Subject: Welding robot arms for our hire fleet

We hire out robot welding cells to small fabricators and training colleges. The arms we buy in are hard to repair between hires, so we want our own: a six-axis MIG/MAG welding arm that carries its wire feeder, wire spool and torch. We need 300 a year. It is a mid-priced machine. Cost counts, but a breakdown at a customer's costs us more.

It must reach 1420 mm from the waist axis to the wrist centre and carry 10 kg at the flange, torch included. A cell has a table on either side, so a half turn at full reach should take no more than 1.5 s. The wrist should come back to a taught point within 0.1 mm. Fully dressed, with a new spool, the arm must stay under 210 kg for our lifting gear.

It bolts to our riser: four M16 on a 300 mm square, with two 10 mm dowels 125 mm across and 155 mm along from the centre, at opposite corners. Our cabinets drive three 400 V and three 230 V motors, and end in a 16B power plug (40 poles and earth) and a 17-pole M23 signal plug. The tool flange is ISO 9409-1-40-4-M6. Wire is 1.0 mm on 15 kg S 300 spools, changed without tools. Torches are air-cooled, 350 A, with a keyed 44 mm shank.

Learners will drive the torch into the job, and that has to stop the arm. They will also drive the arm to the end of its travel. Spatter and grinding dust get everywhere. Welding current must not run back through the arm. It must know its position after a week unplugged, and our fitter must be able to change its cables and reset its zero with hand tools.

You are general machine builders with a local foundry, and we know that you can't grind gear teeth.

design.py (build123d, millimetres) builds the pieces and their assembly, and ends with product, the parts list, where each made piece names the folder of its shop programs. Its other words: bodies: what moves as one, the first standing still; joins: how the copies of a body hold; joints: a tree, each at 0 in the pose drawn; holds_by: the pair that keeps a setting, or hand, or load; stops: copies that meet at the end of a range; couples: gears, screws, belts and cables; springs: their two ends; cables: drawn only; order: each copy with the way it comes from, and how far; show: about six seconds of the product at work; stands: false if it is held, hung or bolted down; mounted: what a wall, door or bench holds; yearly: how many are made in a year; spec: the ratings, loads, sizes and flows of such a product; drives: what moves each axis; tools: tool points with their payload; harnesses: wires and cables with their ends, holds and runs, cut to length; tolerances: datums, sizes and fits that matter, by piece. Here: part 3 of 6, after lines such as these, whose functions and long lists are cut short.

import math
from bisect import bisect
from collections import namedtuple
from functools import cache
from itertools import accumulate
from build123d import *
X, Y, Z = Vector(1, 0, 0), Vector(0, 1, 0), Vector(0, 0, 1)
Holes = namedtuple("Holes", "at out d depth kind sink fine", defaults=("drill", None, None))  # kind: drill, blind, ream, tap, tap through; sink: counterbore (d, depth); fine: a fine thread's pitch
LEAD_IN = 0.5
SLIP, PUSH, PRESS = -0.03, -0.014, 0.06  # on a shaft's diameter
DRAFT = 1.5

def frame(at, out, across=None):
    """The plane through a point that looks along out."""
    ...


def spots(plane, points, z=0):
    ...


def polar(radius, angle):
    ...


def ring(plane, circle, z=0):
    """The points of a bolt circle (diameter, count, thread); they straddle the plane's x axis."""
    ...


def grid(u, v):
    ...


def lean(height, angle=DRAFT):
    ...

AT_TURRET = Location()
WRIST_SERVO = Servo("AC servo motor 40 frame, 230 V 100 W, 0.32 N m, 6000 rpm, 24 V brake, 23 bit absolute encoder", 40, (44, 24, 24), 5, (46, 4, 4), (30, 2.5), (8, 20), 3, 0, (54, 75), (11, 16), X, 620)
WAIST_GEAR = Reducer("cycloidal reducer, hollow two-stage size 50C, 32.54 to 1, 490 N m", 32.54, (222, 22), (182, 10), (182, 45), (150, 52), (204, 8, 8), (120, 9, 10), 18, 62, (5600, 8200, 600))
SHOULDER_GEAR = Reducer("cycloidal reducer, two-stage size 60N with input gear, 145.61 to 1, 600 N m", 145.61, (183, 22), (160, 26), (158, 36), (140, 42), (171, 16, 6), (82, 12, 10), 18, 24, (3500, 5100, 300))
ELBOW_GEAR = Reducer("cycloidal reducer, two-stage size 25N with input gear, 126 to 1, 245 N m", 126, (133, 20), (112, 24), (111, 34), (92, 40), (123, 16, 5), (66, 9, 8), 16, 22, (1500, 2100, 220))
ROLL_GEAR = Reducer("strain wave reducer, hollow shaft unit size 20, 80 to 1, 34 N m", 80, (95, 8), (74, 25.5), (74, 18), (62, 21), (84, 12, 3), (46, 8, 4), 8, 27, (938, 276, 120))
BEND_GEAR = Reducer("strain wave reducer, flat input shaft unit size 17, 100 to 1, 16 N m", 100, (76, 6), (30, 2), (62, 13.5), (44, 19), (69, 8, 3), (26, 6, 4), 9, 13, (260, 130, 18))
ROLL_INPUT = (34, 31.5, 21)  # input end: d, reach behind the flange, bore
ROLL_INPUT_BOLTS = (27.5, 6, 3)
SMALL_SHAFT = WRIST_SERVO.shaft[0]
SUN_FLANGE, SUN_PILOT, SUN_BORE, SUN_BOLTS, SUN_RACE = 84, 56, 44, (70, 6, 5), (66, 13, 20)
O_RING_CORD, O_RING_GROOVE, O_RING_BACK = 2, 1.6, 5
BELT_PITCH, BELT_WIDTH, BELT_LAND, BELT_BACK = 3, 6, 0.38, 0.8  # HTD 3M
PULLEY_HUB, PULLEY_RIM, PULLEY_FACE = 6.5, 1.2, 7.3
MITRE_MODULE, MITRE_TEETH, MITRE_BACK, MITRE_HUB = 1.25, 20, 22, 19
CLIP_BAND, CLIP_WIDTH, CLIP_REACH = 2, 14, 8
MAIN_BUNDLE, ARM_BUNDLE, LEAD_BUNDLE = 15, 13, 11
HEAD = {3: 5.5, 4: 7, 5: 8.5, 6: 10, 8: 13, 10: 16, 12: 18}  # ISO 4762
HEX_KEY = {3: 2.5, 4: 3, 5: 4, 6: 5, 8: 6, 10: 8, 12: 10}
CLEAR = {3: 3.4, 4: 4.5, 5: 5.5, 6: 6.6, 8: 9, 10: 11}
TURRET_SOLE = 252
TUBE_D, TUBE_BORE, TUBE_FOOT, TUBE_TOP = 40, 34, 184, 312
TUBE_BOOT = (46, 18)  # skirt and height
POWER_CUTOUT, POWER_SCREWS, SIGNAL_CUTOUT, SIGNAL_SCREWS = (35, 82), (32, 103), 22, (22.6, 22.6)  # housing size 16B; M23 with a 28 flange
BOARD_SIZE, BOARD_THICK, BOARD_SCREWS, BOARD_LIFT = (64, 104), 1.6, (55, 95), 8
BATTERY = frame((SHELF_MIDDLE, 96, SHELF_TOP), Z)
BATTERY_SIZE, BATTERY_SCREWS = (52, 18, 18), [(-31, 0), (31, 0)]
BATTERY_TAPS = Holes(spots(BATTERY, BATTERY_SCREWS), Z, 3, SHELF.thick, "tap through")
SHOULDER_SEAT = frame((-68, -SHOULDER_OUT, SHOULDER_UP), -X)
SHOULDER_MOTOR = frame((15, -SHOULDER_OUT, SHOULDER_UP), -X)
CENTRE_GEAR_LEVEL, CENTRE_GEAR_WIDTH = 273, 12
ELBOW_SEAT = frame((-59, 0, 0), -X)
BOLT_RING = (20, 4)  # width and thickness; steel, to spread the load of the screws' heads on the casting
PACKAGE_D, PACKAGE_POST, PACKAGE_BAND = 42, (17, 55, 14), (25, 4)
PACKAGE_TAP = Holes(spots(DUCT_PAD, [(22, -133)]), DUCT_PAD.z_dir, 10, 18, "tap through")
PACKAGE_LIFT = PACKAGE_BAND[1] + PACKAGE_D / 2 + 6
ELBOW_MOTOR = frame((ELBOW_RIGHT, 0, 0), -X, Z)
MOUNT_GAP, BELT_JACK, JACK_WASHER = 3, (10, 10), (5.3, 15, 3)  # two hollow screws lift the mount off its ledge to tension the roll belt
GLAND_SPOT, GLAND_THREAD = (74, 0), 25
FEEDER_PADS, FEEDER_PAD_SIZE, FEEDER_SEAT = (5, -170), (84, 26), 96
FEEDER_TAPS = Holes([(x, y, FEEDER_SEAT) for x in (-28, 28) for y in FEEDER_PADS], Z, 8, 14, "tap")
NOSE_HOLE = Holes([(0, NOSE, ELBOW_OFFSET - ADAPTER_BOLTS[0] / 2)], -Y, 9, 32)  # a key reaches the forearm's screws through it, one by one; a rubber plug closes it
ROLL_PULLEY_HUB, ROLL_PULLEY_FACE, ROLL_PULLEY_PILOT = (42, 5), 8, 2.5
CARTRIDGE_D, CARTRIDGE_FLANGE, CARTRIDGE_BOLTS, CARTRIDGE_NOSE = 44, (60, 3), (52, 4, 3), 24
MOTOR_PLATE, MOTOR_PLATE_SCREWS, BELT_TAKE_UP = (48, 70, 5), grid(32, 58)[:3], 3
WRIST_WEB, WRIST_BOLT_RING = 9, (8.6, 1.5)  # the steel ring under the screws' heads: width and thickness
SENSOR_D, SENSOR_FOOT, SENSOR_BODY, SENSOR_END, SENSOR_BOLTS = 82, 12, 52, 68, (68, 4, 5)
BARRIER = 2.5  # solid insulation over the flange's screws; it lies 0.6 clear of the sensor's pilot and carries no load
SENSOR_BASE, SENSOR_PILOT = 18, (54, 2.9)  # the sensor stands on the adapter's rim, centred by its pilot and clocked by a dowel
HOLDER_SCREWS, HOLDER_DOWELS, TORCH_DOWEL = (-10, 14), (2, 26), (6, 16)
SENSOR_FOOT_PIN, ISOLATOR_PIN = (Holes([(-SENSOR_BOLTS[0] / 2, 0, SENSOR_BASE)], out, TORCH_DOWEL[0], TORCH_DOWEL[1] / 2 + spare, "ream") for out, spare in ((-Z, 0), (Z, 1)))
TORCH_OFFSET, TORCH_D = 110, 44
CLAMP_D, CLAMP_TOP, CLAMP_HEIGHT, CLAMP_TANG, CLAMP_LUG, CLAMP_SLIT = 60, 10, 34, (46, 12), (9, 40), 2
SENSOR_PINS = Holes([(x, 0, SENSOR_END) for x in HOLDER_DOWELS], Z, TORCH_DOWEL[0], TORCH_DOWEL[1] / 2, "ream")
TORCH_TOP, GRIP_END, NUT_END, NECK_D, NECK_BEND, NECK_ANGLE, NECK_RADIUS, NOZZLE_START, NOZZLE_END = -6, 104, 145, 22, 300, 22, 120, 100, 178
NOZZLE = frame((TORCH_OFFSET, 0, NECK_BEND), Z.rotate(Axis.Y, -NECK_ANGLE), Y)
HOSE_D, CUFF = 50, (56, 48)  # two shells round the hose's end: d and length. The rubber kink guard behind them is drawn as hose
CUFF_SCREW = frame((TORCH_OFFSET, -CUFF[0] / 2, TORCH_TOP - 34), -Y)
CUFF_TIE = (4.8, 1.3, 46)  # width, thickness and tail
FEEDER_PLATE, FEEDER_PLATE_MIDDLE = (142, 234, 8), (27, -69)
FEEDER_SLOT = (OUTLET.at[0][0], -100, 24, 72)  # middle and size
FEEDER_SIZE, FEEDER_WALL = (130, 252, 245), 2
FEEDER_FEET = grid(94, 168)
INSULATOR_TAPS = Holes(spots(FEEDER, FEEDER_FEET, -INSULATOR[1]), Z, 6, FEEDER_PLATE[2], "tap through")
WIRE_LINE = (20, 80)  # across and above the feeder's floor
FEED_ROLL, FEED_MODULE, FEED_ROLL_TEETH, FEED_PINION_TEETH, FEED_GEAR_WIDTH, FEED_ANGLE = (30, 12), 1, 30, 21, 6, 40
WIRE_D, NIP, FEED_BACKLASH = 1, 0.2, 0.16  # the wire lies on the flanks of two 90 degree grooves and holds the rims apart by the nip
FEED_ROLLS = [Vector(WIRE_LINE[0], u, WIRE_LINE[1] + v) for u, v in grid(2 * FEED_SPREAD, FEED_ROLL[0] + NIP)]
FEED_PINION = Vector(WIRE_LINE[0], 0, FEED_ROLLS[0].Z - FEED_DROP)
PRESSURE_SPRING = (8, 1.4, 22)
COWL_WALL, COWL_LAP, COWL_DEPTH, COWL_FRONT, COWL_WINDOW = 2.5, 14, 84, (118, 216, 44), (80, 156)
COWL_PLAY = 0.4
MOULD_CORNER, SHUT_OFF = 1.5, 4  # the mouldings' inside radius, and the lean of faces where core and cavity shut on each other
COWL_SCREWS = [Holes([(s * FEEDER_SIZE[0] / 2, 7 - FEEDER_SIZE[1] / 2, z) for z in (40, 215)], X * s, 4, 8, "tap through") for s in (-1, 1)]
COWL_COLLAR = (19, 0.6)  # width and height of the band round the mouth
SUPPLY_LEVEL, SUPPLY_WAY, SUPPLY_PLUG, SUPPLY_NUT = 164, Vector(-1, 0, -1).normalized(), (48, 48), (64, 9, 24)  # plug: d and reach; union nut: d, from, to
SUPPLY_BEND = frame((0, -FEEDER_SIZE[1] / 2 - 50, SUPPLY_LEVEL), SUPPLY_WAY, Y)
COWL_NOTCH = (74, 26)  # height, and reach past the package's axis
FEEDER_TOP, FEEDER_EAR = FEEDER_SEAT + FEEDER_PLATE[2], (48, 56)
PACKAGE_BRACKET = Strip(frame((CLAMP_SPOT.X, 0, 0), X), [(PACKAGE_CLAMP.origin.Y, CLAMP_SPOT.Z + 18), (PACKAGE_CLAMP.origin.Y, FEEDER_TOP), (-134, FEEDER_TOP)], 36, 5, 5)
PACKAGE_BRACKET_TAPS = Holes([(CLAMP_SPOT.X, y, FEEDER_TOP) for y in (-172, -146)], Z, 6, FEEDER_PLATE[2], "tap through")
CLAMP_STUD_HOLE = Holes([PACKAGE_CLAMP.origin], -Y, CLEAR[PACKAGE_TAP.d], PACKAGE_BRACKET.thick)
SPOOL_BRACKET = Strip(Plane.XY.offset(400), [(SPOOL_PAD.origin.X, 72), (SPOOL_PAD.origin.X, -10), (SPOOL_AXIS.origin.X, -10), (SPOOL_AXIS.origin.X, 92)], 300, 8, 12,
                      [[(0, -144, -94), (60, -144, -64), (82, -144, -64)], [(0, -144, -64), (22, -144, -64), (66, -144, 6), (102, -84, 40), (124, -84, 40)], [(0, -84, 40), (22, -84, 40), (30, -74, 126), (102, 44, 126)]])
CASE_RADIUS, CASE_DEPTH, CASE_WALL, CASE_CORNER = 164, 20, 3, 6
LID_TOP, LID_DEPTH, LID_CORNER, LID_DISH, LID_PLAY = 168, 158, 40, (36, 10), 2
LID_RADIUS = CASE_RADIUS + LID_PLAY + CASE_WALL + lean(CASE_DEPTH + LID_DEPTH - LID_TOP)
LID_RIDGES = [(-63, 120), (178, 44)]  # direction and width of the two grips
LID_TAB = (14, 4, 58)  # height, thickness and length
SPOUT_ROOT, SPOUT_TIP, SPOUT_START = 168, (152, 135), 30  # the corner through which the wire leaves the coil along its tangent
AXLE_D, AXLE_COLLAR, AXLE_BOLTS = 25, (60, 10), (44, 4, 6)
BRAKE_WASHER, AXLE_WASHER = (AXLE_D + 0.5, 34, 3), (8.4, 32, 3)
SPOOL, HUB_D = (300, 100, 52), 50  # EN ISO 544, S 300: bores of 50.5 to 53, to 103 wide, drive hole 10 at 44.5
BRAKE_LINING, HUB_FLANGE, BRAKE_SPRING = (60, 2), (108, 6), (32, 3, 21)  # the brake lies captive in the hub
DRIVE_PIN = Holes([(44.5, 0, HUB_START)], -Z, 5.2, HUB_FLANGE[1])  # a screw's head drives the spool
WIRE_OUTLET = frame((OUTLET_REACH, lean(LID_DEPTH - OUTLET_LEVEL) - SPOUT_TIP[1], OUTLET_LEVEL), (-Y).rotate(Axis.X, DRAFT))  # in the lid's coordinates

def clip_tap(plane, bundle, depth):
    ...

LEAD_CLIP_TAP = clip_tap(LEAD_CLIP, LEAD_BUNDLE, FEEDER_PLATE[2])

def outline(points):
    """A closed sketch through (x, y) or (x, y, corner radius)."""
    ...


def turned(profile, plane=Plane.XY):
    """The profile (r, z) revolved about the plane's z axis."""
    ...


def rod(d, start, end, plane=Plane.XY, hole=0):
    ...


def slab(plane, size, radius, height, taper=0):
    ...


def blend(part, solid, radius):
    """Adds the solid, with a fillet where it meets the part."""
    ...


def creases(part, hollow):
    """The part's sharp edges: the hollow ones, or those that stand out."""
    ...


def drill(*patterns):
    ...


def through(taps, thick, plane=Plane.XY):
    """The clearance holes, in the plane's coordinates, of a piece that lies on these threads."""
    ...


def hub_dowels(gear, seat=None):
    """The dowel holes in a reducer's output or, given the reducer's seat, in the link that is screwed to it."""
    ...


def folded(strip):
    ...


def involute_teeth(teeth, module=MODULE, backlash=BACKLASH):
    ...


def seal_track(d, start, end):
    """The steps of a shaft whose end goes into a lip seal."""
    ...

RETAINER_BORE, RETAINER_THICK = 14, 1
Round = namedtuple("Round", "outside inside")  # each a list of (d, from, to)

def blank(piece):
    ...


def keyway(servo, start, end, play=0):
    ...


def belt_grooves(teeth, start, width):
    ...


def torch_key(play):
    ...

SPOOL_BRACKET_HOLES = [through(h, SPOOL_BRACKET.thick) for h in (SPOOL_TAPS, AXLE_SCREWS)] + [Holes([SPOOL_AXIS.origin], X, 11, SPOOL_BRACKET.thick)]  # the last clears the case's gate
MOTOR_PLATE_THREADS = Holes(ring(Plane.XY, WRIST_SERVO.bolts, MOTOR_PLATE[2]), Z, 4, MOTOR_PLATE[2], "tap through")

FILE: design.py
def make_motor_plate():
    with BuildPart() as plate:
        with BuildSketch():
            RectangleRounded(*MOTOR_PLATE[:2], 7)
            Circle(WRIST_SERVO.pilot[0] / 2 + 0.2, mode=Mode.SUBTRACT)
            with Locations(*MOTOR_PLATE_SCREWS):  # slots to tension the belt
                SlotCenterToCenter(BELT_TAKE_UP, CLEAR[4], mode=Mode.SUBTRACT)
        extrude(amount=MOTOR_PLATE[2])
        drill(MOTOR_PLATE_THREADS)
    return plate.part


def make_feeder_plate():
    with BuildPart() as plate:
        with BuildSketch(Plane.XY.offset(FEEDER_SEAT)):
            with Locations(FEEDER_PLATE_MIDDLE):
                Rectangle(*FEEDER_PLATE[:2])
                with Locations((-FEEDER_PLATE[0] / 2, -FEEDER_PLATE[1] / 2)):
                    Rectangle(*FEEDER_EAR, align=(Align.MAX, Align.MIN))
            fillet(vertices(), 12)
            with Locations(FEEDER_SLOT[:2]):
                RectangleRounded(*FEEDER_SLOT[2:], 10, mode=Mode.SUBTRACT)
        extrude(amount=FEEDER_PLATE[2])
        drill(through(FEEDER_TAPS, FEEDER_PLATE[2]), INSULATOR_TAPS, LEAD_CLIP_TAP, PACKAGE_BRACKET_TAPS)
    return plate.part


def make_package_bracket():
    with BuildPart() as bracket:
        add(folded(PACKAGE_BRACKET))
        drill(through(PACKAGE_BRACKET_TAPS, PACKAGE_BRACKET.thick), CLAMP_STUD_HOLE)
    return bracket.part


def make_spool_bracket():
    with BuildPart() as bracket:
        add(folded(SPOOL_BRACKET))
        drill(*SPOOL_BRACKET_HOLES)
    return bracket.part


def make_bearing_retainer():
    with BuildPart() as retainer:
        add(rod(CARTRIDGE_FLANGE[0], 0, RETAINER_THICK, hole=RETAINER_BORE))
        drill(Holes(ring(Plane.XY, CARTRIDGE_BOLTS, RETAINER_THICK), Z, CLEAR[3], RETAINER_THICK))
    return retainer.part


def make_belt_guide():
    with BuildPart() as guide:
        add(rod(ROLL_PULLEY_HUB[0], 0, RETAINER_THICK, hole=ROLL_INPUT[2]))
        drill(Holes(ring(Plane.XY, ROLL_INPUT_BOLTS, RETAINER_THICK), Z, CLEAR[3], RETAINER_THICK))
    return guide.part


def bolt_ring(bolts, size=BOLT_RING):
    width, thick = size
    with BuildPart() as part:
        add(rod(bolts[0] + width - 1, 0, thick, hole=bolts[0] - width - 1))
        drill(Holes(ring(Plane.XY, bolts, thick), Z, CLEAR[bolts[2]], thick))
    return part.part


def make_shoulder_bolt_ring():
    return bolt_ring(SHOULDER_GEAR.output_bolts)


def make_elbow_bolt_ring():
    return bolt_ring(ELBOW_GEAR.output_bolts)


def make_wrist_bolt_ring():
    return bolt_ring(BEND_GEAR.output_bolts, WRIST_BOLT_RING)


def make_insulating_disc():
    return rod(SENSOR_PILOT[0] - 0.2, SENSOR_FOOT, SENSOR_FOOT + BARRIER)


def make_brake_washer():
    return make_washer(*BRAKE_WASHER)


def make_brake_lining():
    return rod(BRAKE_LINING[0], 0, BRAKE_LINING[1], hole=AXLE_D + 1)


def coil(outer, wire, length):
    return rod(outer, 0, length, hole=outer - 2 * wire)


def make_brake_spring():
    return coil(*BRAKE_SPRING)


def make_pressure_spring():
    return coil(*PRESSURE_SPRING)


def make_encoder_board():
    with BuildPart() as board:
        with BuildSketch():
            Rectangle(*BOARD_SIZE)
            with Locations(*grid(*BOARD_SCREWS)):
                Circle(1.6, mode=Mode.SUBTRACT)
        extrude(amount=BOARD_THICK)
    return board.part


# ---------------------------------------------------------------- plastic shells
def bowl(radius, depth, corner, inset, dish=None):
    """A round form with draft, from its floor at z = 0 to its mouth of this radius."""
    middle = [(0, dish[1] + inset), (dish[0] + inset / 4, dish[1] + inset, 8 + inset), (dish[0] + 18 + inset / 4, inset, 12 - inset)] if dish else [(0, inset)]
    return turned(middle + [(radius - inset - lean(depth - inset), inset, corner - inset), (radius - inset, depth), (0, depth)])


def spout(start, mouth, inset, up, gap=0):
    back, (reach, height) = inset + gap, SPOUT_TIP
    corners = [(90 + back, up * back), (SPOUT_ROOT - back, up * back, 16 - back), (reach - back, up * (height - back), 16 - back), (60 + back, up * (height - back))]
    with BuildPart() as part:
        extrude(Pos(0, 0, mouth) * -outline(corners), mouth - start - inset, taper=DRAFT)
        fillet(part.edges().group_by(Axis.Z)[0], CASE_CORNER - inset)
    return part.part


def case_form(inset):
    with BuildPart() as form:
        add(bowl(CASE_RADIUS, CASE_DEPTH, CASE_CORNER, inset))
        add(spout(0, CASE_DEPTH, inset, 1, LID_RADIUS - CASE_RADIUS))
    return form.part


def lid_form(inset):
    radius = LID_RADIUS
    with BuildPart() as form:
        add(bowl(radius, LID_DEPTH, CASE_CORNER, inset, LID_DISH))
        with BuildPart(mode=Mode.SUBTRACT):  # the broad shoulder, which the grips interrupt
            slope = [(radius - LID_CORNER - 12, inset - 1), (radius - 16 - 0.7 * inset, 12 + 0.7 * inset, 50 - inset), (radius - 2 - inset, LID_CORNER + 12)]
            add(turned([*slope, (radius + 5, slope[2][1]), (radius + 5, slope[0][1])]))
            for angle, width in LID_RIDGES:
                add(slab(frame((*polar(radius, angle), LID_CORNER + 14), -Z, (*polar(1, angle), 0)), (radius, width - 2 * inset), 0, LID_CORNER + 16, 10), mode=Mode.SUBTRACT)
        fillet(creases(form.part, hollow=not inset).filter_by_position(Axis.Z, 0, LID_DEPTH / 2), MOULD_CORNER)
        add(spout(SPOUT_START, LID_DEPTH, inset, -1))
        if not inset:
            fillet(creases(form.part, hollow=True).sort_by(SortBy.LENGTH)[-1], MOULD_CORNER)
            (height, thick, length), angle = LID_TAB, LID_RIDGES[0][0]
            blend(form, slab(frame((*polar(radius, angle), LID_DEPTH), -Z, (*polar(1, angle), 0)), (2 * height, thick), 0, length, 1), MOULD_CORNER)
    return form.part


CASE_HOLES = Holes(ring(Plane.XY, AXLE_BOLTS), -Z, 6.6, CASE_WALL)
KNOB_HOLE, OUTLET_HOLE = Holes([(0, 0, LID_DISH[1])], -Z, 9, CASE_WALL), Holes([WIRE_OUTLET.origin], WIRE_OUTLET.z_dir, 12, 6)


def make_spool_case():
    with BuildPart() as case:
        add(case_form(0))
        add(case_form(CASE_WALL), mode=Mode.SUBTRACT)
        drill(CASE_HOLES)
    return case.part


def make_spool_lid():
    with BuildPart() as lid:
        add(lid_form(0))
        add(lid_form(CASE_WALL), mode=Mode.SUBTRACT)
        drill(KNOB_HOLE, OUTLET_HOLE)
    return lid.part


COWL_MOUTH = frame((0, COWL_LAP - FEEDER_SIZE[1] / 2, FEEDER_SIZE[2] / 2), -Y)
COWL_NOSE = frame((-4, -FEEDER_SIZE[1] / 2 - COWL_DEPTH, COWL_FRONT[1] / 2 + 4), -Y)
COWL_HOLES = [through(s, COWL_WALL + COWL_COLLAR[1] + 1) for s in COWL_SCREWS]


def cowl_form(wall):
    width, _, height = FEEDER_SIZE
    with BuildPart() as form:
        for plane, flare in ((COWL_MOUTH, COWL_PLAY + 0.2), (COWL_MOUTH.offset(COWL_LAP + 6), COWL_PLAY - 0.1)):
            with BuildSketch(plane):
                RectangleRounded(width + 2 * (wall + flare), height + 2 * (wall + flare), 4 + wall + flare)
        with BuildSketch(COWL_NOSE.offset(wall)):
            RectangleRounded(COWL_FRONT[0] + 2 * wall, COWL_FRONT[1] + 2 * wall, COWL_FRONT[2] + wall)
        loft(ruled=True)
        fillet(form.edges().group_by(Axis.Y)[0], MOULD_CORNER + wall)
    return form.part


def cowl_outside():
    width, height = COWL_COLLAR
    with BuildPart() as form:
        add(cowl_form(COWL_WALL + height))
        split(bisect_by=COWL_MOUTH.offset(width), keep=Keep.BOTTOM)
        add(cowl_form(COWL_WALL))
    return form.part


def cowl_notch():
    """Open to the mouth, so that the cowl goes on over the plugged package."""
    (height, past), side = COWL_NOTCH, FEEDER_SIZE[0] / 2
    middle, front, back = SUPPLY_LEVEL - side * SUPPLY_WAY.Z / SUPPLY_WAY.X, SUPPLY_BEND.origin.Y - past, COWL_MOUTH.origin.Y + 1
    narrow, wide = height / 2, height / 2 + lean(back - front, SHUT_OFF)
    with BuildPart() as notch_room:
        extrude(Plane.YZ.offset(-side) * outline([(back, middle - wide), (back, middle + wide), (front, middle + narrow, 24), (front, middle - narrow, 24)]), 10, both=True)
    return notch_room.part


def cowl_moulding():
    with BuildPart() as cowl:
        add(cowl_outside())
        add([cowl_form(0), cowl_notch(), slab(frame(COWL_NOSE.origin + (10, 1, 10), -Y), COWL_WINDOW, 36, COWL_WALL + 2)], mode=Mode.SUBTRACT)
    return cowl.part


def make_feeder_cowl():
    with BuildPart() as cowl:
        add(cowl_moulding())
        drill(*COWL_HOLES)
    return cowl.part


# ---------------------------------------------------------------- bought pieces
@cache
def cap_screw(d, length):
    with BuildPart() as screw:
        add(turned([(0, -length), (d / 2, -length), (d / 2, 0), (HEAD[d] / 2, 0), (HEAD[d] / 2, 0.9 * d), (HEAD[d] / 2 - 0.1 * d, d), (0, d)]))
        with BuildSketch(Plane.XY.offset(d)):
            RegularPolygon(HEX_KEY[d] / 2, 6, major_radius=False)
        extrude(amount=-0.55 * d, mode=Mode.SUBTRACT)
    return screw.part


def hexagon(flats, start, end):
    with BuildPart() as part:
        with BuildSketch(Plane.XY.offset(start)):
            RegularPolygon(flats / 2, 6, major_radius=False)
        extrude(amount=end - start)
    return part.part


def make_lock_nut():
    with BuildPart() as nut:
        add([hexagon(8, 0, 4.7), rod(7.5, 4.7, 6.2)])
        Hole(2.5)
    return nut.part


def make_nut(d, flats, height):
    with BuildPart() as nut:
        add(hexagon(flats, 0, height))
        Hole(d / 2)
    return nut.part


def make_belt_jack():
    d, length = BELT_JACK
    with BuildPart() as jack:
        add(rod(d, -length, 0))
        add(hexagon(6, -length, 0), mode=Mode.SUBTRACT)
    return jack.part


def make_stop_sleeve(stop):
    return rod(stop.sleeve[0], stop.free - stop.sleeve[1], stop.free, hole=stop.d - 0.4)


def servo_section(servo, start, length, inset=0):
    """A length of the square frame, its corners fluted for the flange's screws."""
    half, flute = servo.side / 2 - inset, HEAD[servo.bolts[2]] / 2 + 1
    corner = servo.bolts[0] / math.sqrt(2) - half - inset - flute / 2
    with BuildPart() as part:
        with BuildSketch(Plane.XY.offset(-start)):
            Polygon((half, -corner), (half, corner), (corner, half), (-corner, half), (-half, corner), (-half, -corner), (-corner, -half), (corner, -half))
            with PolarLocations(servo.bolts[0] / 2, 4, 45):
                Circle(flute, mode=Mode.SUBTRACT)
        extrude(amount=-length)
    return part.part


def servo_mouth(servo, which):
    """The mouth of the power (0) or signal (1) socket."""
    size, length = servo.socket
    beside = servo.mouth.Z * (size + 4) * (0.5 - which)
    return frame(Vector(beside, (servo.side + size) / 2, -servo.sockets[which]) + servo.mouth * (length / 2), servo.mouth, servo.mouth.cross(Y))


def servo_socket(servo, which):
    (size, length), mouth = servo.socket, servo_mouth(servo, which)
    with BuildPart() as socket:
        if servo.end_thread:  # the large motors have angled round sockets
            add(slab(frame(mouth.offset(size / 2 - length).origin + Y * size / 2, Y), (size, size), 3, -size - 2))
            add([rod(size - 5, size - length, 0, mouth, size - 8), rod(size - 11, size - length, -0.5, mouth)])
        else:
            add(slab(frame(mouth.offset(-length / 2).origin + Y * size / 2, Y), (length, size + 1), 1, -size - 1))
    return socket.part


def make_servo_stator(servo):
    gap, length = 0.27 * servo.side + 0.5, servo.lengths[0]
    with BuildPart() as stator:
        with BuildSketch():
            Rectangle(servo.side, servo.side)
            Circle(servo.bolts[0] / 2 + servo.bolts[2], mode=Mode.INTERSECT)
        extrude(amount=-servo.flange)
        add(servo_section(servo, servo.flange, length - servo.flange))
        add(turned([(0, 0), (servo.pilot[0] / 2, 0), (servo.pilot[0] / 2, servo.pilot[1] - LEAD_IN), (servo.pilot[0] / 2 - LEAD_IN, servo.pilot[1]), (0, servo.pilot[1])]))
        journal = servo.shaft[0] / 2 + 1.55
        add(turned([(0, -length), (journal, -length), (journal, 5 - length), (gap, 5 - length), (gap, -servo.flange), (journal, -servo.flange), (journal, 6), (0, 6)]), mode=Mode.SUBTRACT)
        drill(Holes(ring(Plane.XY, servo.bolts), Z, CLEAR[servo.bolts[2]], servo.flange))
    return stator.part


def shaft_end(servo):
    return Holes([(0, 0, servo.shaft[1])], Z, servo.end_thread, 16, "tap")


def make_servo_rotor(servo):
    magnets, journal, (d, length), shoulder = 0.27 * servo.side, servo.shaft[0] / 2 + 1.5, servo.shaft, servo.pilot[1] + 1
    front, rear, tail = -servo.flange - 0.1, 5.1 - servo.lengths[0], -sum(servo.lengths[:2]) - 8
    with BuildPart() as rotor:
        add(turned([(0, tail), (journal, tail), (journal, rear), (magnets, rear), (magnets, front), (journal, front), (journal, shoulder), (d / 2, shoulder),
                    (d / 2, length - LEAD_IN), (d / 2 - LEAD_IN, length), (0, length)]))
        add(keyway(servo, shoulder + 3, length - 2, 0.3))
        if servo.end_thread:
            drill(shaft_end(servo))
    return rotor.part


def make_servo_brake(servo):
    with BuildPart() as brake:
        add(servo_section(servo, *servo.lengths[:2]))
        add(servo_socket(servo, 0))
        add(slab(Plane.XY, (servo.side, servo.side), 0, -servo.lengths[0]), mode=Mode.SUBTRACT)
        Hole(servo.shaft[0] / 2 + 2)
    return brake.part


def make_servo_encoder(servo):
    start = sum(servo.lengths[:2])
    with BuildPart() as encoder:
        add(servo_section(servo, start, servo.lengths[2], servo.side / 80))
        add(turned([(0, -start), (servo.side, -start), (0.62 * servo.side, -start - servo.lengths[2] + 0.14 * servo.side), (0.46 * servo.side, -start - servo.lengths[2]), (0, -start - servo.lengths[2])]), mode=Mode.INTERSECT)
        add(servo_socket(servo, 1))
        add(rod(servo.shaft[0] + 4, -start - 9, -start), mode=Mode.SUBTRACT)
    return encoder.part


def output_taps(gear):
    return Holes(ring(Plane.XY, gear.output_bolts, gear.output[1]), Z, gear.output_bolts[2], gear.thread_depth, "tap through")


def output_profile(gear, play):
    """The turning part's outside, with the shoulder that its bearings hold."""
    radius, face = gear.output[0] / 2 + play, gear.output[1]
    start = 2 if gear.name.startswith("strain") else 9 - gear.rear[1]
    return [(radius, start - play), (radius, start + 3 - play), (radius + 1.5, start + 3 - play), (radius + 1.5, gear.front[1] - 4 + play), (radius, gear.front[1] - 4 + play), (radius, face - LEAD_IN), (radius - LEAD_IN, face)]


def make_reducer_case(gear):
    (flange, thick), (rear, behind), (front, ahead), cycloidal = gear.flange, gear.rear, gear.front, gear.name.startswith("cycloidal")
    room = output_profile(gear, 0.1)
    mouth = room[0][0] - 2 if cycloidal else gear.bore / 2
    groove = [(rear / 2, -O_RING_BACK - 1.4), (rear / 2 - O_RING_GROOVE, -O_RING_BACK - 1.4), (rear / 2 - O_RING_GROOVE, 1.4 - O_RING_BACK), (rear / 2, 1.4 - O_RING_BACK)] * cycloidal
    with BuildPart() as case:
        add(turned([(mouth, -behind), (rear / 2 - LEAD_IN, -behind), (rear / 2, LEAD_IN - behind), *groove, (rear / 2, 0), (flange / 2, 0), (flange / 2, thick), (front / 2, thick),
                    (front / 2, ahead - LEAD_IN), (front / 2 - LEAD_IN, ahead), (room[0][0], ahead), *room[4::-1], (mouth, room[0][1])]))
        drill(Holes(ring(Plane.XY, gear.case_bolts, thick), Z, CLEAR[gear.case_bolts[2]], thick))
    return case.part


INPUT_PINION = 18


def make_reducer_output(gear):
    profile = output_profile(gear, 0)
    with BuildPart() as output:
        add(turned([(gear.bore / 2, profile[0][1]), *profile, (gear.bore / 2, gear.output[1])]))
        if gear.name.startswith("cycloidal"):  # the three spur gears on the eccentric shafts
            inner, outer = (gear.bore - 0.2 if gear is WAIST_GEAR else INPUT_PINION) / 2 + 0.2, gear.output[0] / 2 - 4
            with BuildSketch(Plane.XY.offset(profile[0][1])):
                with PolarLocations((inner + outer) / 2, 3):
                    Circle((outer - inner) / 2)
            extrude(amount=-8)
        if gear is WAIST_GEAR:  # the race of the sun's bearing
            add(rod(SUN_RACE[0] + 0.2, SUN_RACE[1] - 0.1, SUN_RACE[2] + 0.1), mode=Mode.SUBTRACT)
        drill(hub_dowels(gear), output_taps(gear))
    return output.part


SUN_FACE = TURRET_SOLE - CENTRE_GEAR_LEVEL
SUN_TAPS = Holes(ring(Plane.XY, SUN_BOLTS, SUN_FACE), -Z, 5, 9, "tap through")
ROLL_INPUT_TAPS = Holes(ring(Plane.XY, ROLL_INPUT_BOLTS, -ROLL_INPUT[1]), -Z, 3, 6.5, "tap through")


def make_waist_sun():
    race, start, end = SUN_RACE
    with BuildPart() as sun:
        add(blank(Round([(SUN_PILOT, SUN_FACE - 5, SUN_FACE), (SUN_FLANGE, SUN_FACE, SUN_FACE + 9), (WAIST_GEAR.bore - 0.2, SUN_FACE + 9, start), (race, start, end)], [(SUN_BORE, SUN_FACE - 5, end)])))
        drill(SUN_TAPS)
    return sun.part


SHOULDER_INPUT = SHOULDER_MOTOR.origin.X - SHOULDER_SEAT.origin.X - SHOULDER_GEAR.rear[1] + 8
ELBOW_INPUT = ELBOW_MOTOR.origin.X - ELBOW_SEAT.origin.X - ELBOW_GEAR.rear[1] + 8


def make_input_gear(servo, seal, reach):
    start, end = servo.pilot[1] + 1, servo.shaft[1] + 1
    with BuildPart() as gear:
        add(blank(Round([*seal_track(seal[0], start, end + 6), (INPUT_PINION - 3, end + 6, reach - 9), (INPUT_PINION, reach - 9, reach)], [(servo.shaft[0], start, end), (CLEAR[servo.end_thread], end, reach)])))
        add(keyway(servo, start, end), mode=Mode.SUBTRACT)
    return gear.part


def make_roll_input():
    d, reach, hole = ROLL_INPUT
    with BuildPart() as shaft:
        add(blank(Round([(d, -reach, -ROLL_GEAR.rear[1] - 0.2), (ROLL_GEAR.bore - 0.2, -ROLL_GEAR.rear[1] - 0.2, ROLL_GEAR.front[1])], [(hole, -reach, ROLL_GEAR.front[1])])))
        drill(ROLL_INPUT_TAPS)
    return shaft.part


def make_wave_input(gear, shoulder, reach):
    with BuildPart() as shaft:
        add(blank(Round([(SMALL_SHAFT, -reach, -shoulder), (gear.bore - 0.2, -shoulder, 10)], [(0, -reach, 10)])))
        add(keyway(WRIST_SERVO, 2 - reach, -2 - shoulder, 0.3))
    return shaft.part


def make_lip_seal(seal):
    lip, outer, width = seal[0] / 2 - 0.2, seal[1] / 2, seal[2]
    return turned([(lip + 1.5, 0), (outer, 0), (outer, width), (outer - 2, width), (outer - 2, 2), (lip + 3.5, 2), (lip + 3, width - 1), (lip + 1, width - 1), (lip, width - 2)])


def make_o_ring(inside):
    with BuildPart() as seal:
        Torus((inside + O_RING_CORD) / 2, O_RING_CORD / 2)
    return seal.part


def make_dowel(d, length):
    return blank(Round([(d, 0, length)], [(0, 0, length)]))


def make_washer(inside, outside, thick):
    return rod(outside, 0, thick, hole=inside)


def grub_tap(shaft, hub, z):
    """A key carries each hub's torque; this screw, square to the key, only keeps the hub from sliding."""
    return Holes([(0, hub / 2, z)], Y, 4, (hub - shaft) / 2 + 0.6, "tap through")


def pulley_hub(teeth):
    return round(teeth * 0.7)


def make_pulley(teeth, servo, flanged):
    """Each belt has one flanged pulley, and slides onto the other from the side."""
    tips, face, shaft = teeth * BELT_PITCH / math.pi - 2 * BELT_LAND, PULLEY_HUB + PULLEY_RIM, servo.shaft[0]
    length = face + PULLEY_FACE + PULLEY_RIM
    with BuildPart() as pulley:
        add([rod(pulley_hub(teeth), 0, PULLEY_HUB, hole=shaft), rod(tips, PULLEY_HUB, length, hole=shaft)])
        add(belt_grooves(teeth, PULLEY_HUB, length), mode=Mode.SUBTRACT)
        if flanged:
            add([rod(tips + 4, z, z + PULLEY_RIM, hole=shaft) for z in (PULLEY_HUB, face + PULLEY_FACE)])
        add(keyway(servo, 0, length), mode=Mode.SUBTRACT)
        drill(grub_tap(shaft, pulley_hub(teeth), PULLEY_HUB / 2))
    return pulley.part


def make_grub_screw(d, length):
    with BuildPart() as screw:
        add(rod(d, -length, 0))
        add(hexagon(d / 2, -length / 2, 0), mode=Mode.SUBTRACT)
    return screw.part


def make_belt(teeth, centres):
    radius = teeth * BELT_PITCH / (2 * math.pi)
    half = centres + math.pi * radius

    def on_loop(s, depth):
        r, t = radius - BELT_LAND - depth, s % half
        x, y = (t - centres / 2, r) if t < centres else (centres / 2 + r * math.sin((t - centres) / radius), r * math.cos((t - centres) / radius))
        return (x, y) if s % (2 * half) < half else (-x, -y)

    tooth = [(-0.9, -0.02), (-0.4, 1.05), (0.4, 1.05), (0.9, -0.02)]
    with BuildPart() as belt:
        with BuildSketch():
            SlotCenterToCenter(centres, 2 * (radius + BELT_BACK))
            add(outline([on_loop(k * BELT_PITCH + u, depth) for k in range(round(2 * half / BELT_PITCH)) for u, depth in tooth]), mode=Mode.SUBTRACT)
        extrude(amount=BELT_WIDTH / 2, both=True)
    return belt.part


MITRE_GRUB = grub_tap(SMALL_SHAFT, MITRE_HUB, MITRE_BACK - 3.5)

def make_mitre_gear():
    """The pitch cone's apex is the origin."""
    m, pitch, toe = MITRE_MODULE, MITRE_MODULE * MITRE_TEETH / 2, 0.7
    heel = lambda rise, k=1: (k * (pitch + rise / math.sqrt(2)), k * (pitch - rise / math.sqrt(2)))
    flank = [(-1.3 * m, 0.45 * m), (0, 0.86 * m), (1.2 * m, 1.46 * m)]
    gap = [Vector(heel(rise)[0], side * half, heel(rise)[1]) for side in (1, -1) for rise, half in flank[::side]]
    with BuildPart() as gear:
        add(turned([(SMALL_SHAFT / 2, heel(-2 * m, toe)[1]), heel(-2 * m, toe), heel(m, toe), heel(m), heel(-2 * m), (MITRE_HUB / 2, heel(-2 * m)[1]), (MITRE_HUB / 2, MITRE_BACK), (SMALL_SHAFT / 2, MITRE_BACK)]))
        with PolarLocations(0, MITRE_TEETH):
            add(Solid.make_loft([Wire.make_polygon([p * k for p in gap]) for k in (toe - 0.05, 1.05)], ruled=True), mode=Mode.SUBTRACT)
        add(keyway(WRIST_SERVO, 0, MITRE_BACK), mode=Mode.SUBTRACT)
        drill(MITRE_GRUB)
    return gear.part


def make_bearing_ring(bearing, outer):
    """The row of balls is one bead on the inner ring that runs in the outer ring's track."""
    inside, outside, width = bearing
    track, ball, play = inside + (outside - inside) * 0.32, (outside - inside) * 0.2, 0.1 * outer
    with BuildPart() as race:
        add(rod(outside, 0, width, hole=track + play) if outer else rod(track, 0, width, hole=inside))
        with Locations((0, 0, width / 2)):
            Torus(track / 2, (ball + play) / 2, mode=Mode.SUBTRACT if outer else Mode.ADD)
    return race.part


def make_clip(bundle):
    outer = bundle / 2 + CLIP_BAND
    with BuildPart() as clip:
        with BuildSketch(Plane.XZ):
            Circle(outer)
            with Locations((0, -outer)):
                Rectangle(bundle / 2 + CLIP_REACH + 6, CLIP_BAND, align=(Align.MIN, Align.MIN))
            Circle(bundle / 2, mode=Mode.SUBTRACT)
        extrude(amount=CLIP_WIDTH / 2, both=True)
        drill(through(clip_tap(Plane.XY, bundle, 0), CLIP_BAND))
    return clip.part


def make_gland():
    """Its two halves close round the harness once the plugs are through the cover; they are drawn as one"""
    r = GLAND_THREAD / 2
    with BuildPart() as gland:
        add(turned([(0, -8), (r, -8), (r, 17), (r - 2, 22), (0, 22)]))
        add([hexagon(29, 0, 4), hexagon(29, 8, 16)])
        Hole(ARM_BUNDLE / 2)
    return gland.part


def make_package_clamp(d):
    """A pipe clamp on a stud; its two shells and their screws are drawn as one"""
    (width, band), r = PACKAGE_BAND, d / 2
    with BuildPart() as clamp:
        add([rod(PACKAGE_TAP.d, -PACKAGE_POST[2], 0), hexagon(PACKAGE_POST[0], 0, PACKAGE_LIFT)])
        add(rod(d + 2 * band, -width / 2, width / 2, frame((0, 0, PACKAGE_LIFT), Y)))
        add(slab(Plane.XY.offset(PACKAGE_LIFT - 4), (d + 44, width - 4), 6, 8))
        with Locations((-r - 14, 0, PACKAGE_LIFT + 4), (r + 14, 0, PACKAGE_LIFT + 4)):
            add(cap_screw(6, 20))
        add(rod(d, -width, width, frame((0, 0, PACKAGE_LIFT), Y)), mode=Mode.SUBTRACT)
    return clamp.part


def make_bush(d, head, hole, length):
    return turned([(hole / 2, -length), (d / 2, -length), (d / 2, 0), (head / 2, 0), (head / 2, 3, 1.5), (hole / 2, 3)])


def make_tube_boot():
    """Its skirt covers the tube's end, and its cone sheds spatter and closes round the harness's sleeve, which turns in the lip."""
    (skirt, height), stem, lip = TUBE_BOOT, TUBE_BORE / 2 + 0.3, MAIN_BUNDLE / 2
    return turned([(stem - 3, -6), (stem, -6), (stem, 0), (skirt / 2, 0), (skirt / 2, 2, 1), (stem, 3), (lip + 1.5, height), (lip, height), (lip, height - 2), (stem - 3, 3)])


def make_nose_plug():
    r = NOSE_HOLE.d / 2 + 0.3
    return turned([(0, 0), (r, 0), (r, 8), (r - 1, 10), (2, 10), (2, 30), (0, 30)])


def make_screw_plug(plug):
    (collar, height), r = plug.collar, plug.d / 2
    with BuildPart() as screw:
        add(turned([(0, -plug.length), (r, -plug.length), (r, 0), (collar / 2, 0), (collar / 2, height - LEAD_IN), (collar / 2 - LEAD_IN, height), (0, height)]))
        add(hexagon(plug.key, height - plug.key, height), mode=Mode.SUBTRACT)
    return screw.part


def make_standoff(d, flats, height, stud):
    with BuildPart() as standoff:
        add(hexagon(flats, 0, height))
        add(rod(d, -stud, 0))
        add(rod(d, height - 2 * d, height), mode=Mode.SUBTRACT)
    return standoff.part


POWER_SOCKET_BACK, SIGNAL_SOCKET_BACK = -10, -8


def make_power_socket():
    with BuildPart() as socket:
        add(slab(Plane.XY, (POWER_CUTOUT[0] - 1, POWER_CUTOUT[1] - 1), 3, POWER_SOCKET_BACK))
        add(slab(Plane.XY, (POWER_SCREWS[0] + 12, POWER_SCREWS[1] + 12), 4, 4))
        add(slab(Plane.XY, (POWER_CUTOUT[0] + 8, POWER_CUTOUT[1] + 11), 5, 28))
        add(slab(Plane.XY.offset(12), POWER_CUTOUT, 3, 16), mode=Mode.SUBTRACT)
        with BuildSketch(Plane.XY.offset(12)):
            with GridLocations(6, 6.5, 4, 10):
                Circle(0.8)
        extrude(amount=9)
        drill(Holes(spots(Plane.XY, grid(*POWER_SCREWS), 4), Z, CLEAR[4], 4))
    return socket.part


def make_signal_socket():
    with BuildPart() as socket:
        add(rod(SIGNAL_CUTOUT - 1, SIGNAL_SOCKET_BACK, 0))
        add(slab(Plane.XY, (28, 28), 3, 3))
        add(rod(23, 3, 22, hole=19))
        drill(Holes(spots(Plane.XY, grid(*SIGNAL_SCREWS), 3), Z, CLEAR[3], 3))
    return socket.part


def make_battery():
    with BuildPart() as battery:
        add(slab(Plane.XY, BATTERY_SIZE[:2], 2, BATTERY_SIZE[2]))
        add(slab(Plane.XY, (BATTERY_SIZE[0] + 18, 10), 4, 2))
        drill(through(BATTERY_TAPS, 2, BATTERY))
    return battery.part


HOLDER_TAPS = Holes([(x, 0, SENSOR_END) for x in HOLDER_SCREWS], Z, 6, 13, "tap through")
SENSOR_GRIP, SENSOR_LAMP = 7, frame((0, -SENSOR_D / 2, SENSOR_BASE + 8), -Y)


def make_sensor_body():
    r, (pilot, reach) = SENSOR_D / 2, SENSOR_PILOT
    with BuildPart() as sensor:
        add(turned([(0, SENSOR_BASE), (r, SENSOR_BASE, 1), (r, SENSOR_BODY - 18, 3), (r - 4, SENSOR_BODY - 14), (r - 4, SENSOR_BODY, 2), (0, SENSOR_BODY)]))
        add(blank(Round([(pilot + SLIP, SENSOR_BASE - reach, SENSOR_BODY)], [(0, SENSOR_BASE - reach, SENSOR_BODY)])))
        add(turned([(0, -2), (6, -2), (6, 1), (4, 1), (4, 3, 1.5), (0, 3)], SENSOR_LAMP))
        drill(SENSOR_FOOT_PIN, Holes(ring(Plane.XY, SENSOR_BOLTS, SENSOR_BODY), Z, 5.5, SENSOR_BODY - SENSOR_BASE, sink=(10, SENSOR_BODY - SENSOR_BASE - SENSOR_GRIP)))
    return sensor.part


def make_sensor_plate():
    r = SENSOR_D / 2 - 3
    with BuildPart() as plate:
        add(turned([(0, SENSOR_BODY), (r - 8, SENSOR_BODY), (r - 8, SENSOR_BODY + 2), (r, SENSOR_BODY + 2, 2), (r, SENSOR_END, 5), (0, SENSOR_END)]))
        drill(HOLDER_TAPS, SENSOR_PINS, Holes(ring(Plane.XY, SENSOR_BOLTS, SENSOR_END), Z, 9.5, SENSOR_END - SENSOR_BODY))
    return plate.part


TORCH_AXIS = frame((TORCH_OFFSET, 0, 0), Z)
GAS_WAY = 9


def make_torch_body():
    r, collar = TORCH_D / 2, CLAMP_TOP + CLAMP_HEIGHT
    with BuildPart() as torch:
        add(turned([(GAS_WAY / 2, TORCH_TOP), (r, TORCH_TOP, 2), (r, collar), (r - 4, collar), (r - 4, GRIP_END), (r - 3, GRIP_END), (r - 4, NUT_END - 14, 3), (NECK_D / 2 + 3, NUT_END, 2), (GAS_WAY / 2, NUT_END)], TORCH_AXIS))
        add(torch_key(0.3))
    return torch.part


def make_torch_grip():
    r, collar = TORCH_D / 2 - 4, CLAMP_TOP + CLAMP_HEIGHT
    return turned([(r, collar), (CLAMP_D / 2, collar, 2), (CLAMP_D / 2, GRIP_END - 22, 20), (r + 6, GRIP_END, 3), (r, GRIP_END)], TORCH_AXIS)


def make_torch_cuff():
    """Its two shells and their screw are drawn as one"""
    (d, length), r = CUFF, HOSE_D / 2
    end = TORCH_TOP - length
    with BuildPart() as cuff:
        add(turned([(TORCH_D / 2, TORCH_TOP + 4), (d / 2, TORCH_TOP + 4, 2), (d / 2, end + 7, 12), (r + 1.5, end), (r, end), (r, TORCH_TOP), (TORCH_D / 2, TORCH_TOP)], TORCH_AXIS))
        with Locations(*spots(TORCH_AXIS, [(s * d / 2, 0) for s in (-1, 1)], end / 2)):  # the seam
            Box(1.6, 0.8, 2 * length, mode=Mode.SUBTRACT)
        add(turned([(0, -1), (3.5, -1), (3.5, 1.6, 1), (0, 1.6)], CUFF_SCREW))
        add(CUFF_SCREW * hexagon(2.5, 0, 2), mode=Mode.SUBTRACT)
    return cuff.part


def make_cuff_tie():
    (width, thick, tail), r = CUFF_TIE, CUFF[0] / 2
    lock = frame((TORCH_OFFSET + r, 0, TORCH_TOP - 14), X)
    with BuildPart() as tie:
        add(rod(2 * (r + thick), -width / 2, width / 2, TORCH_AXIS.offset(lock.origin.Z), 2 * r))
        add(slab(lock, (6, width + 3), 1, 6))
        add(slab(frame(lock.offset(4).origin, X - Z, Y), (thick, width), 0, tail))
    return tie.part


def make_torch_neck():
    with BuildPart() as neck:
        with BuildLine() as path:
            FilletPolyline((TORCH_OFFSET, 0, NUT_END), NOZZLE.origin, NOZZLE.offset(NOZZLE_START + 20).origin, radius=NECK_RADIUS)
        with BuildSketch(TORCH_AXIS.offset(NUT_END)):
            Circle(NECK_D / 2)
            Circle(GAS_WAY / 2, mode=Mode.SUBTRACT)
        sweep(path=path.wire())
    return neck.part


def make_gas_nozzle():
    r = NECK_D / 2
    return turned([(r, NOZZLE_START), (r + 3, NOZZLE_START, 1), (r + 3, NOZZLE_END - 28), (r - 1, NOZZLE_END), (r - 3, NOZZLE_END), (r, NOZZLE_END - 28)], NOZZLE)


def make_contact_tip():
    start = NOZZLE_START + 20
    with BuildPart() as tip:
        add(turned([(GAS_WAY / 2, start), (8, start), (8, start + 24), (4, start + 26), (4, NOZZLE_END - 6), (2, NOZZLE_END), (0.6, NOZZLE_END), (0.6, start + 20), (GAS_WAY / 2, start + 18)], NOZZLE))
        add(rod(3, -9, 9, Plane(NOZZLE.offset(start + 12).origin, z_dir=Y)), mode=Mode.SUBTRACT)  # the diffuser's gas holes
    return tip.part


FEEDER_FLOOR, FEED_PLATE, FEED_SHAFT, DOOR_SIZE = 4, (-4, 6), 10, (FEEDER_SIZE[1] - 24, FEEDER_SIZE[2] - 16)
FEED_GEAR_BACK = -FEED_ROLL[1] / 2 - FEED_GEAR_WIDTH
FEED_MOTOR, DOOR = frame((FEED_PLATE[0], 0, FEED_PINION.Z), X), frame((FEEDER_SIZE[0] / 2 - FEEDER_WALL, 6, FEEDER_SIZE[2] / 2), X)
FEEDER_HALF = FEEDER_SIZE[1] / 2
WIRE_WAY = frame((WIRE_LINE[0], 0, WIRE_LINE[1]), Y)
SUPPLY_SOCKET, TORCH_SOCKET = frame((0, -FEEDER_HALF, SUPPLY_LEVEL), -Y), frame(WIRE_WAY.origin - Y * FEEDER_HALF, -Y)
SOCKET_CORE, SOCKET_SHELL, SUPPLY_ENDS, TORCH_ENDS, GAS_BORE = 24, 56, (-14, 20), (-30, 30), 4
SOCKET_PANEL, SOCKET_WINDOW = frame((SUPPLY_SOCKET.origin + TORCH_SOCKET.origin) / 2, -Y), (76, 144)
SOCKET_FLANGE = (88, 156, 4)
SOCKET_PANEL_TAPS = Holes(spots(SOCKET_PANEL, grid(72, 140)), -Y, 4, 4, "tap through")
TORCH_GAS = frame(TORCH_SOCKET.origin + (0, 22, SOCKET_CORE / 2), Z)
COUPLING, COUPLING_TAP = (20, 34), Holes([WIRE_WAY.origin + Y * FEEDER_HALF], Y, 12, 8, "tap through")
PRESSURE_ARM, ARM_LEVER, ARM_LIFT_ROOM = (18, 9.4), 30, 1.2  # height and thickness; from pivot to roll; room to lift for threading
PIVOTS = [centre + Y * side * ARM_LEVER for centre, side in zip(FEED_ROLLS[1::2], (-1, 1))]
SPRING_LINE, SPRING_ROOM, FEED_PLATE_SIZE = FEED_PLATE[1] - PRESSURE_SPRING[0] / 2, (12, 26), (140, 142)
SPRING_SEATS = [Vector(SPRING_LINE, centre.Y, centre.Z + PRESSURE_ARM[0] / 2) for centre in FEED_ROLLS[1::2]]
ARM_SWING = round(math.degrees(ARM_LIFT_ROOM / (ARM_LEVER - SPRING_ROOM[0] / 2)), 1)
KNOB_THREAD = 26
KNOB_TAPS = Holes([(p.X, p.Y, FEEDER_FLOOR + FEED_PLATE_SIZE[1]) for p in SPRING_SEATS], Z, 8, 16, "tap through")
VALVE = frame((24, FEEDER_SIZE[1] / 2 - FEEDER_WALL, 180), Y)
FEED_MOTOR_TAPS = Holes(spots(FEED_MOTOR, [polar(30, a) for a in (-170, -140, -40, -10)]), X, 5, 12, "tap through")
VALVE_TAPS = Holes(spots(VALVE, [(-7, 0), (7, 0)]), Y, 4, 10, "tap through")
VALVE_PORTS = Holes(spots(VALVE, [(-8, 0), (8, 0)], -44), -Y, GAS_BORE, 23)
ROLL_PIN_END, ROLL_WASHER = FEED_ROLL[1] / 2 + 0.1, (16, 2)
ROLL_PIN_TAPS = Holes([centre + X * ROLL_PIN_END for centre in FEED_ROLLS + PIVOTS], X, 5, 12, "tap through")
FIXED_PIN_TAPS = ROLL_PIN_TAPS._replace(at=ROLL_PIN_TAPS.at[0:4:2])
PRESSURE_ARM_TAPS = ROLL_PIN_TAPS._replace(at=[(u, 0, ROLL_PIN_END) for u in (0, ARM_LEVER)], out=Z)
DOOR_TAPS = Holes(spots(DOOR, grid(*[s - 14 for s in DOOR_SIZE])), X, 4, 4, "tap through")


def make_feeder_case():
    width, length, height = FEEDER_SIZE
    front = frame((0, -length / 2, height / 2), Y)
    with BuildPart() as case:
        add(slab(front, (width, height), 5, length))
        add(slab(frame(front.origin + Z * (FEEDER_FLOOR - FEEDER_WALL) / 2, Y), (width - 2 * FEEDER_WALL, height - FEEDER_WALL - FEEDER_FLOOR), 3, length - FEEDER_WALL), mode=Mode.SUBTRACT)
        add(slab(front, (width - 2 * FEEDER_WALL, height - 2 * FEEDER_WALL), 3, 14))
        add(slab(front.offset(FEEDER_WALL), (width - 16, height - 16), 3, 14), mode=Mode.SUBTRACT)
        add(slab(DOOR, [s + 4 for s in DOOR_SIZE], 4, -DOOR_TAPS.depth))
        add([slab(DOOR, DOOR_SIZE, 4, FEEDER_WALL), slab(DOOR, [s - 26 for s in DOOR_SIZE], 12, -DOOR_TAPS.depth)], mode=Mode.SUBTRACT)
        add([slab(SOCKET_PANEL, SOCKET_FLANGE[:2], 6, -SOCKET_PANEL_TAPS.depth), rod(COUPLING[0], FEEDER_HALF - COUPLING_TAP.depth, FEEDER_HALF, WIRE_WAY)])
        add(slab(SOCKET_PANEL, SOCKET_WINDOW, 24, -SOCKET_PANEL_TAPS.depth), mode=Mode.SUBTRACT)
        drill(*COWL_SCREWS, DOOR_TAPS, SOCKET_PANEL_TAPS, COUPLING_TAP, through(VALVE_TAPS, FEEDER_WALL), Holes(spots(Plane.XY, FEEDER_FEET, FEEDER_FLOOR), Z, CLEAR[6], FEEDER_FLOOR))
    return case.part


def make_feeder_door():
    with BuildPart() as door:
        add(slab(DOOR, [s - 1 for s in DOOR_SIZE], 4, FEEDER_WALL))
        drill(through(DOOR_TAPS, FEEDER_WALL))
    return door.part


def make_door_screw():
    with BuildPart() as screw:
        add(turned([(0, -6), (DOOR_TAPS.d / 2, -6), (DOOR_TAPS.d / 2, 0), (6, 0), (6, 8, 1), (0, 8)]))
        with PolarLocations(6.5, 10):
            Hole(1.2)
    return screw.part


def roll_pin(plane):
    back = FEED_PLATE[1] - WIRE_LINE[0] - 1
    return turned([(0, back), (8, back), (8, FEED_GEAR_BACK - 0.1), (FEED_SHAFT / 2, FEED_GEAR_BACK - 0.1), (FEED_SHAFT / 2, ROLL_PIN_END), (0, ROLL_PIN_END)], plane)


def make_feed_plate():
    (back, front), (length, height), arm = FEED_PLATE, FEED_PLATE_SIZE, PRESSURE_ARM[0]
    with BuildPart() as plate:
        add(slab(frame((back, 0, FEEDER_FLOOR + height / 2), X), FEED_PLATE_SIZE, 6, front - back))
        add(slab(frame((back, 0, FEEDER_FLOOR + height - 8), X), (60, 16), 3, 2 * (SPRING_LINE - back)))
        add(slab(frame((back, 0, PIVOTS[0].Z), X), (length - 18, arm + 2 * ARM_LIFT_ROOM), 3, 20), mode=Mode.SUBTRACT)
        add([slab(frame((back, p.Y, p.Z + SPRING_ROOM[1] / 2), X), SPRING_ROOM, 0, 20) for p in SPRING_SEATS], mode=Mode.SUBTRACT)
        add([roll_pin(frame(centre, X)) for centre in FEED_ROLLS[::2]])
        for pivot, ends in zip(PIVOTS, ((-FEEDER_HALF - TORCH_ENDS[0], -42), (42, FEEDER_HALF - COUPLING_TAP.depth))):  # the wire guides carry the arms' pivots
            add([slab(frame((front, pivot.Y, WIRE_LINE[1] + 7), X), (20, 42), 4, 20), rod(8, *ends, WIRE_WAY)])
            add(rod(FEED_SHAFT + 0.1, -20, 20, frame(pivot, X)), mode=Mode.SUBTRACT)
        add([rod(2 * WIRE_D, -FEEDER_HALF, FEEDER_HALF, WIRE_WAY), rod(FEED_SHAFT + 16, 0, 20, FEED_MOTOR)], mode=Mode.SUBTRACT)
        drill(through(FEED_MOTOR_TAPS, front - back), FIXED_PIN_TAPS, KNOB_TAPS)
    return plate.part


def make_pressure_arm():
    """The pivot is the z axis, and z = 0 is the wire's plane."""
    (height, thick), face = PRESSURE_ARM, FEED_PLATE[1] - WIRE_LINE[0] - 0.1
    with BuildPart() as arm:
        add(slab(frame((ARM_LEVER / 2, 0, face), Z), (ARM_LEVER + height, height), 5, -thick))
        add([rod(FEED_SHAFT, face, ROLL_PIN_END), roll_pin(frame((ARM_LEVER, 0, 0), Z))])
        add(rod(5.2, -height, height, frame((ARM_LEVER, 0, SPRING_LINE - WIRE_LINE[0]), Y)), mode=Mode.SUBTRACT)  # for the spring's guide
        drill(PRESSURE_ARM_TAPS)
    return arm.part


def make_tension_knob():
    tip = -KNOB_THREAD - PRESSURE_SPRING[2] - 4
    with BuildPart() as knob:
        add(turned([(0, tip), (2, tip), (2, -KNOB_THREAD), (KNOB_TAPS.d / 2, -KNOB_THREAD), (KNOB_TAPS.d / 2, 0), (6.5, 0), (6.5, 18, 2), (0, 18)]))
        with PolarLocations(7, 8):
            Hole(1.5)
    return knob.part


def make_socket_panel():
    """It insulates both sockets from the case, and holds their control contacts."""
    with BuildPart() as panel:
        add([slab(SOCKET_PANEL, SOCKET_WINDOW, 24, -FEEDER_WALL), slab(SOCKET_PANEL, SOCKET_FLANGE[:2], 6, SOCKET_FLANGE[2])])
        for socket, ends in ((SUPPLY_SOCKET, SUPPLY_ENDS), (TORCH_SOCKET, TORCH_ENDS)):
            add(rod(SOCKET_SHELL, 1, ends[1], socket))
            add(rod(SOCKET_CORE, *ends, socket), mode=Mode.SUBTRACT)
        drill(through(SOCKET_PANEL_TAPS, SOCKET_FLANGE[2]))
    return panel.part


def make_supply_socket():
    return rod(SOCKET_CORE, *SUPPLY_ENDS, SUPPLY_SOCKET, GAS_BORE)


SUPPLY_THREAD = Holes([SUPPLY_SOCKET.offset(SUPPLY_NUT[1]).origin], Y, SOCKET_SHELL, SUPPLY_ENDS[1] - SUPPLY_NUT[1])


def make_supply_plug():
    """Its union nut and its contacts are drawn as one with it"""
    (d, reach), (nut, start, top) = SUPPLY_PLUG, SUPPLY_NUT
    bend = (SUPPLY_BEND.origin - SUPPLY_SOCKET.origin).length
    with BuildPart() as plug:
        add(turned([(0, SUPPLY_ENDS[1]), (SOCKET_SHELL / 2, SUPPLY_ENDS[1]), (SOCKET_SHELL / 2, start), (nut / 2, start), (nut / 2, top, 2),
                    (d / 2 + 3, top), (d / 2 + 3, bend + d / 2 + 5, 4), (0, bend + d / 2 + 5)], SUPPLY_SOCKET))
        add(rod(d, 0, reach, SUPPLY_BEND))
        add([rod(GAS_BORE, 0, bend + GAS_BORE, SUPPLY_SOCKET), rod(GAS_BORE - 0.5, 0, reach, SUPPLY_BEND)], mode=Mode.SUBTRACT)
    return plug.part


TORCH_GAS_WAY = frame(TORCH_GAS.origin - Z * 4.5, -Y)


def make_torch_socket():
    with BuildPart() as socket:
        add([rod(SOCKET_CORE, *TORCH_ENDS, TORCH_SOCKET, 2 * WIRE_D), rod(12, -4, 0, TORCH_GAS)])
        add([rod(GAS_BORE, -3, FEEDER_HALF, TORCH_GAS_WAY), rod(GAS_BORE - 0.5, -4.5, 1, TORCH_GAS)], mode=Mode.SUBTRACT)
    return socket.part


def make_current_bar():
    span = SUPPLY_SOCKET.origin - TORCH_SOCKET.origin
    with BuildPart() as bar:
        with BuildSketch(frame(SOCKET_PANEL.origin + Y * FEEDER_WALL, Y, span)):
            SlotCenterToCenter(span.length, SOCKET_CORE + 10)
            with GridLocations(span.length, 0, 2, 1):
                Circle(SOCKET_CORE / 2, mode=Mode.SUBTRACT)
        extrude(amount=4)
    return bar.part


def make_conduit_coupling():
    (d, length), wall = COUPLING, WIRE_WAY.offset(FEEDER_HALF)
    with BuildPart() as coupling:
        add([rod(COUPLING_TAP.d, -COUPLING_TAP.depth, 0, wall), rod(d, 0, length, wall)])
        extrude(frame(wall.origin, X) * outline([(8, 0), (15, 0), (17, 17, 2), (40, 20), (40, 25), (12, 24, 5)]), 4, both=True)  # release lever
        add(rod(2 * WIRE_D, -COUPLING_TAP.depth, length, wall), mode=Mode.SUBTRACT)
    return coupling.part


def make_feed_roll():
    r, half, groove = FEED_ROLL[0] / 2, FEED_ROLL[1] / 2, WIRE_D / math.sqrt(2) - NIP / 2
    with BuildPart() as roll:
        add(turned([(0, -half), (r, -half), (r, -groove), (r - groove, 0), (r, groove), (r, half), (0, half)]))
        extrude(Pos(0, 0, FEED_GEAR_BACK) * involute_teeth(FEED_ROLL_TEETH, FEED_MODULE, FEED_BACKLASH), FEED_GEAR_WIDTH, dir=Z)
        Hole(FEED_SHAFT / 2 + 0.05)
    return roll.part


def make_feed_pinion():
    face = FEED_PLATE[0] - WIRE_LINE[0]
    with BuildPart() as pinion:
        extrude(Pos(0, 0, FEED_GEAR_BACK) * involute_teeth(FEED_PINION_TEETH, FEED_MODULE, FEED_BACKLASH), FEED_GEAR_WIDTH - 1, dir=Z)
        add([rod(FEED_SHAFT, face - 30, FEED_GEAR_BACK), rod(40, face - 26, face - 16)])  # shaft and worm wheel
    return pinion.part


def make_feed_motor():
    with BuildPart() as motor:
        add(rod(84, -48, 0, FEED_MOTOR))
        add(turned([(0, 40), (16, 40), (16, 104), (28, 104), (28, 204, 4), (20, 204), (20, 228, 3), (0, 228)], frame((-33, 30, 0), Z)))
        add([rod(FEED_SHAFT + 0.1, -31, 0, FEED_MOTOR), rod(41, -26.1, -15.9, FEED_MOTOR)], mode=Mode.SUBTRACT)
        drill(FEED_MOTOR_TAPS)
    return motor.part


def make_gas_valve():
    with BuildPart() as valve:
        add(slab(VALVE, (30, 22), 3, -44))
        add(rod(28, 11, 44, frame(VALVE.offset(-24).origin, Z)))
        add(rod(3, -8, 8, frame(VALVE.offset(-24).origin, X)), mode=Mode.SUBTRACT)  # the seat, drawn open and without its plunger
        drill(VALVE_TAPS, VALVE_PORTS)
    return valve.part


def make_spool():
    r, width, hole = SPOOL[0] / 2, SPOOL[1], SPOOL[2] / 2
    with BuildPart() as spool:
        add(turned([(hole, 0), (r, 0), (r, 4), (100, 4), (100, width - 4), (r, width - 4), (r, width), (hole, width)]))
        with Locations(DRIVE_PIN.at[0]):
            Hole(5)
    return spool.part


def make_wire_coil():
    return rod(SPOOL[0] - 22, 4, SPOOL[1] - 4, hole=200)


def make_lid_knob():
    with BuildPart() as knob:
        add(turned([(0, -14), (4, -14), (4, 0), (11, 0), (11, 6), (20, 8), (20, 18, 3), (0, 18)]))
        with PolarLocations(23, 7):
            Hole(6)
    return knob.part


def make_wire_outlet():
    r = OUTLET_HOLE.d / 2
    return turned([(2, -4), (4.5, -11), (r, -11), (r, 0), (11, 0), (11, 10), (7, 16), (6, 36), (2, 36)])


# ---------------------------------------------------------------- where each copy stands
PLACES, SCREWS = {}, {}


def stand(name, link, at, *planes):
    """Adds copies of a piece to a link; returns their names."""
    known = PLACES.setdefault(name, [])
    first = len(known)
    known += [(link, at * (p if isinstance(p, Location) else p.location)) for p in planes or [Plane.XY]]
    return [f"{name}-{k + 1}" for k in range(first, len(known))]


def fasten(link, at, taps, grip, length):
    """Cap screws in these threads, their heads grip above them."""
    name = f"Screw M{taps.d}x{length}"
    SCREWS[name] = (taps.d, length)
    return step(stand(name, link, at, *[Plane(Vector(p) + taps.out * grip, z_dir=taps.out) for p in taps.at]), at, taps.out, length + 5)


def way(at, direction):
    return [round(v, 6) for v in (Plane(at).from_local_coords(Vector(direction)) - at.position)]


def point(at, p):
    return [round(v, 3) for v in Plane(at).from_local_coords(Vector(p))]


def step(names, at=AT_TURRET, side=Z, travel=60):
    return {"put": names, "from": way(at, side), "travel": travel}


def put(name, link, at, *planes, side=Z, travel=60):
    return step(stand(name, link, at, *planes), at, side, travel)


def group(name, steps, at, side, travel):
    return [{"group": name, "steps": steps}, step(["@" + name], at, side, travel)]


def servo_unit(kind, link, rotor, at):
    return step([n for part in ("stator", "brake", "encoder", "rotor") for n in stand(f"{kind} motor {part}", rotor if part == "rotor" else link, at)], at)


def reducer_unit(kind, at, **links):
    return step([n for part, link in links.items() for n in stand(f"{kind} reducer {part}", link, at)], at)
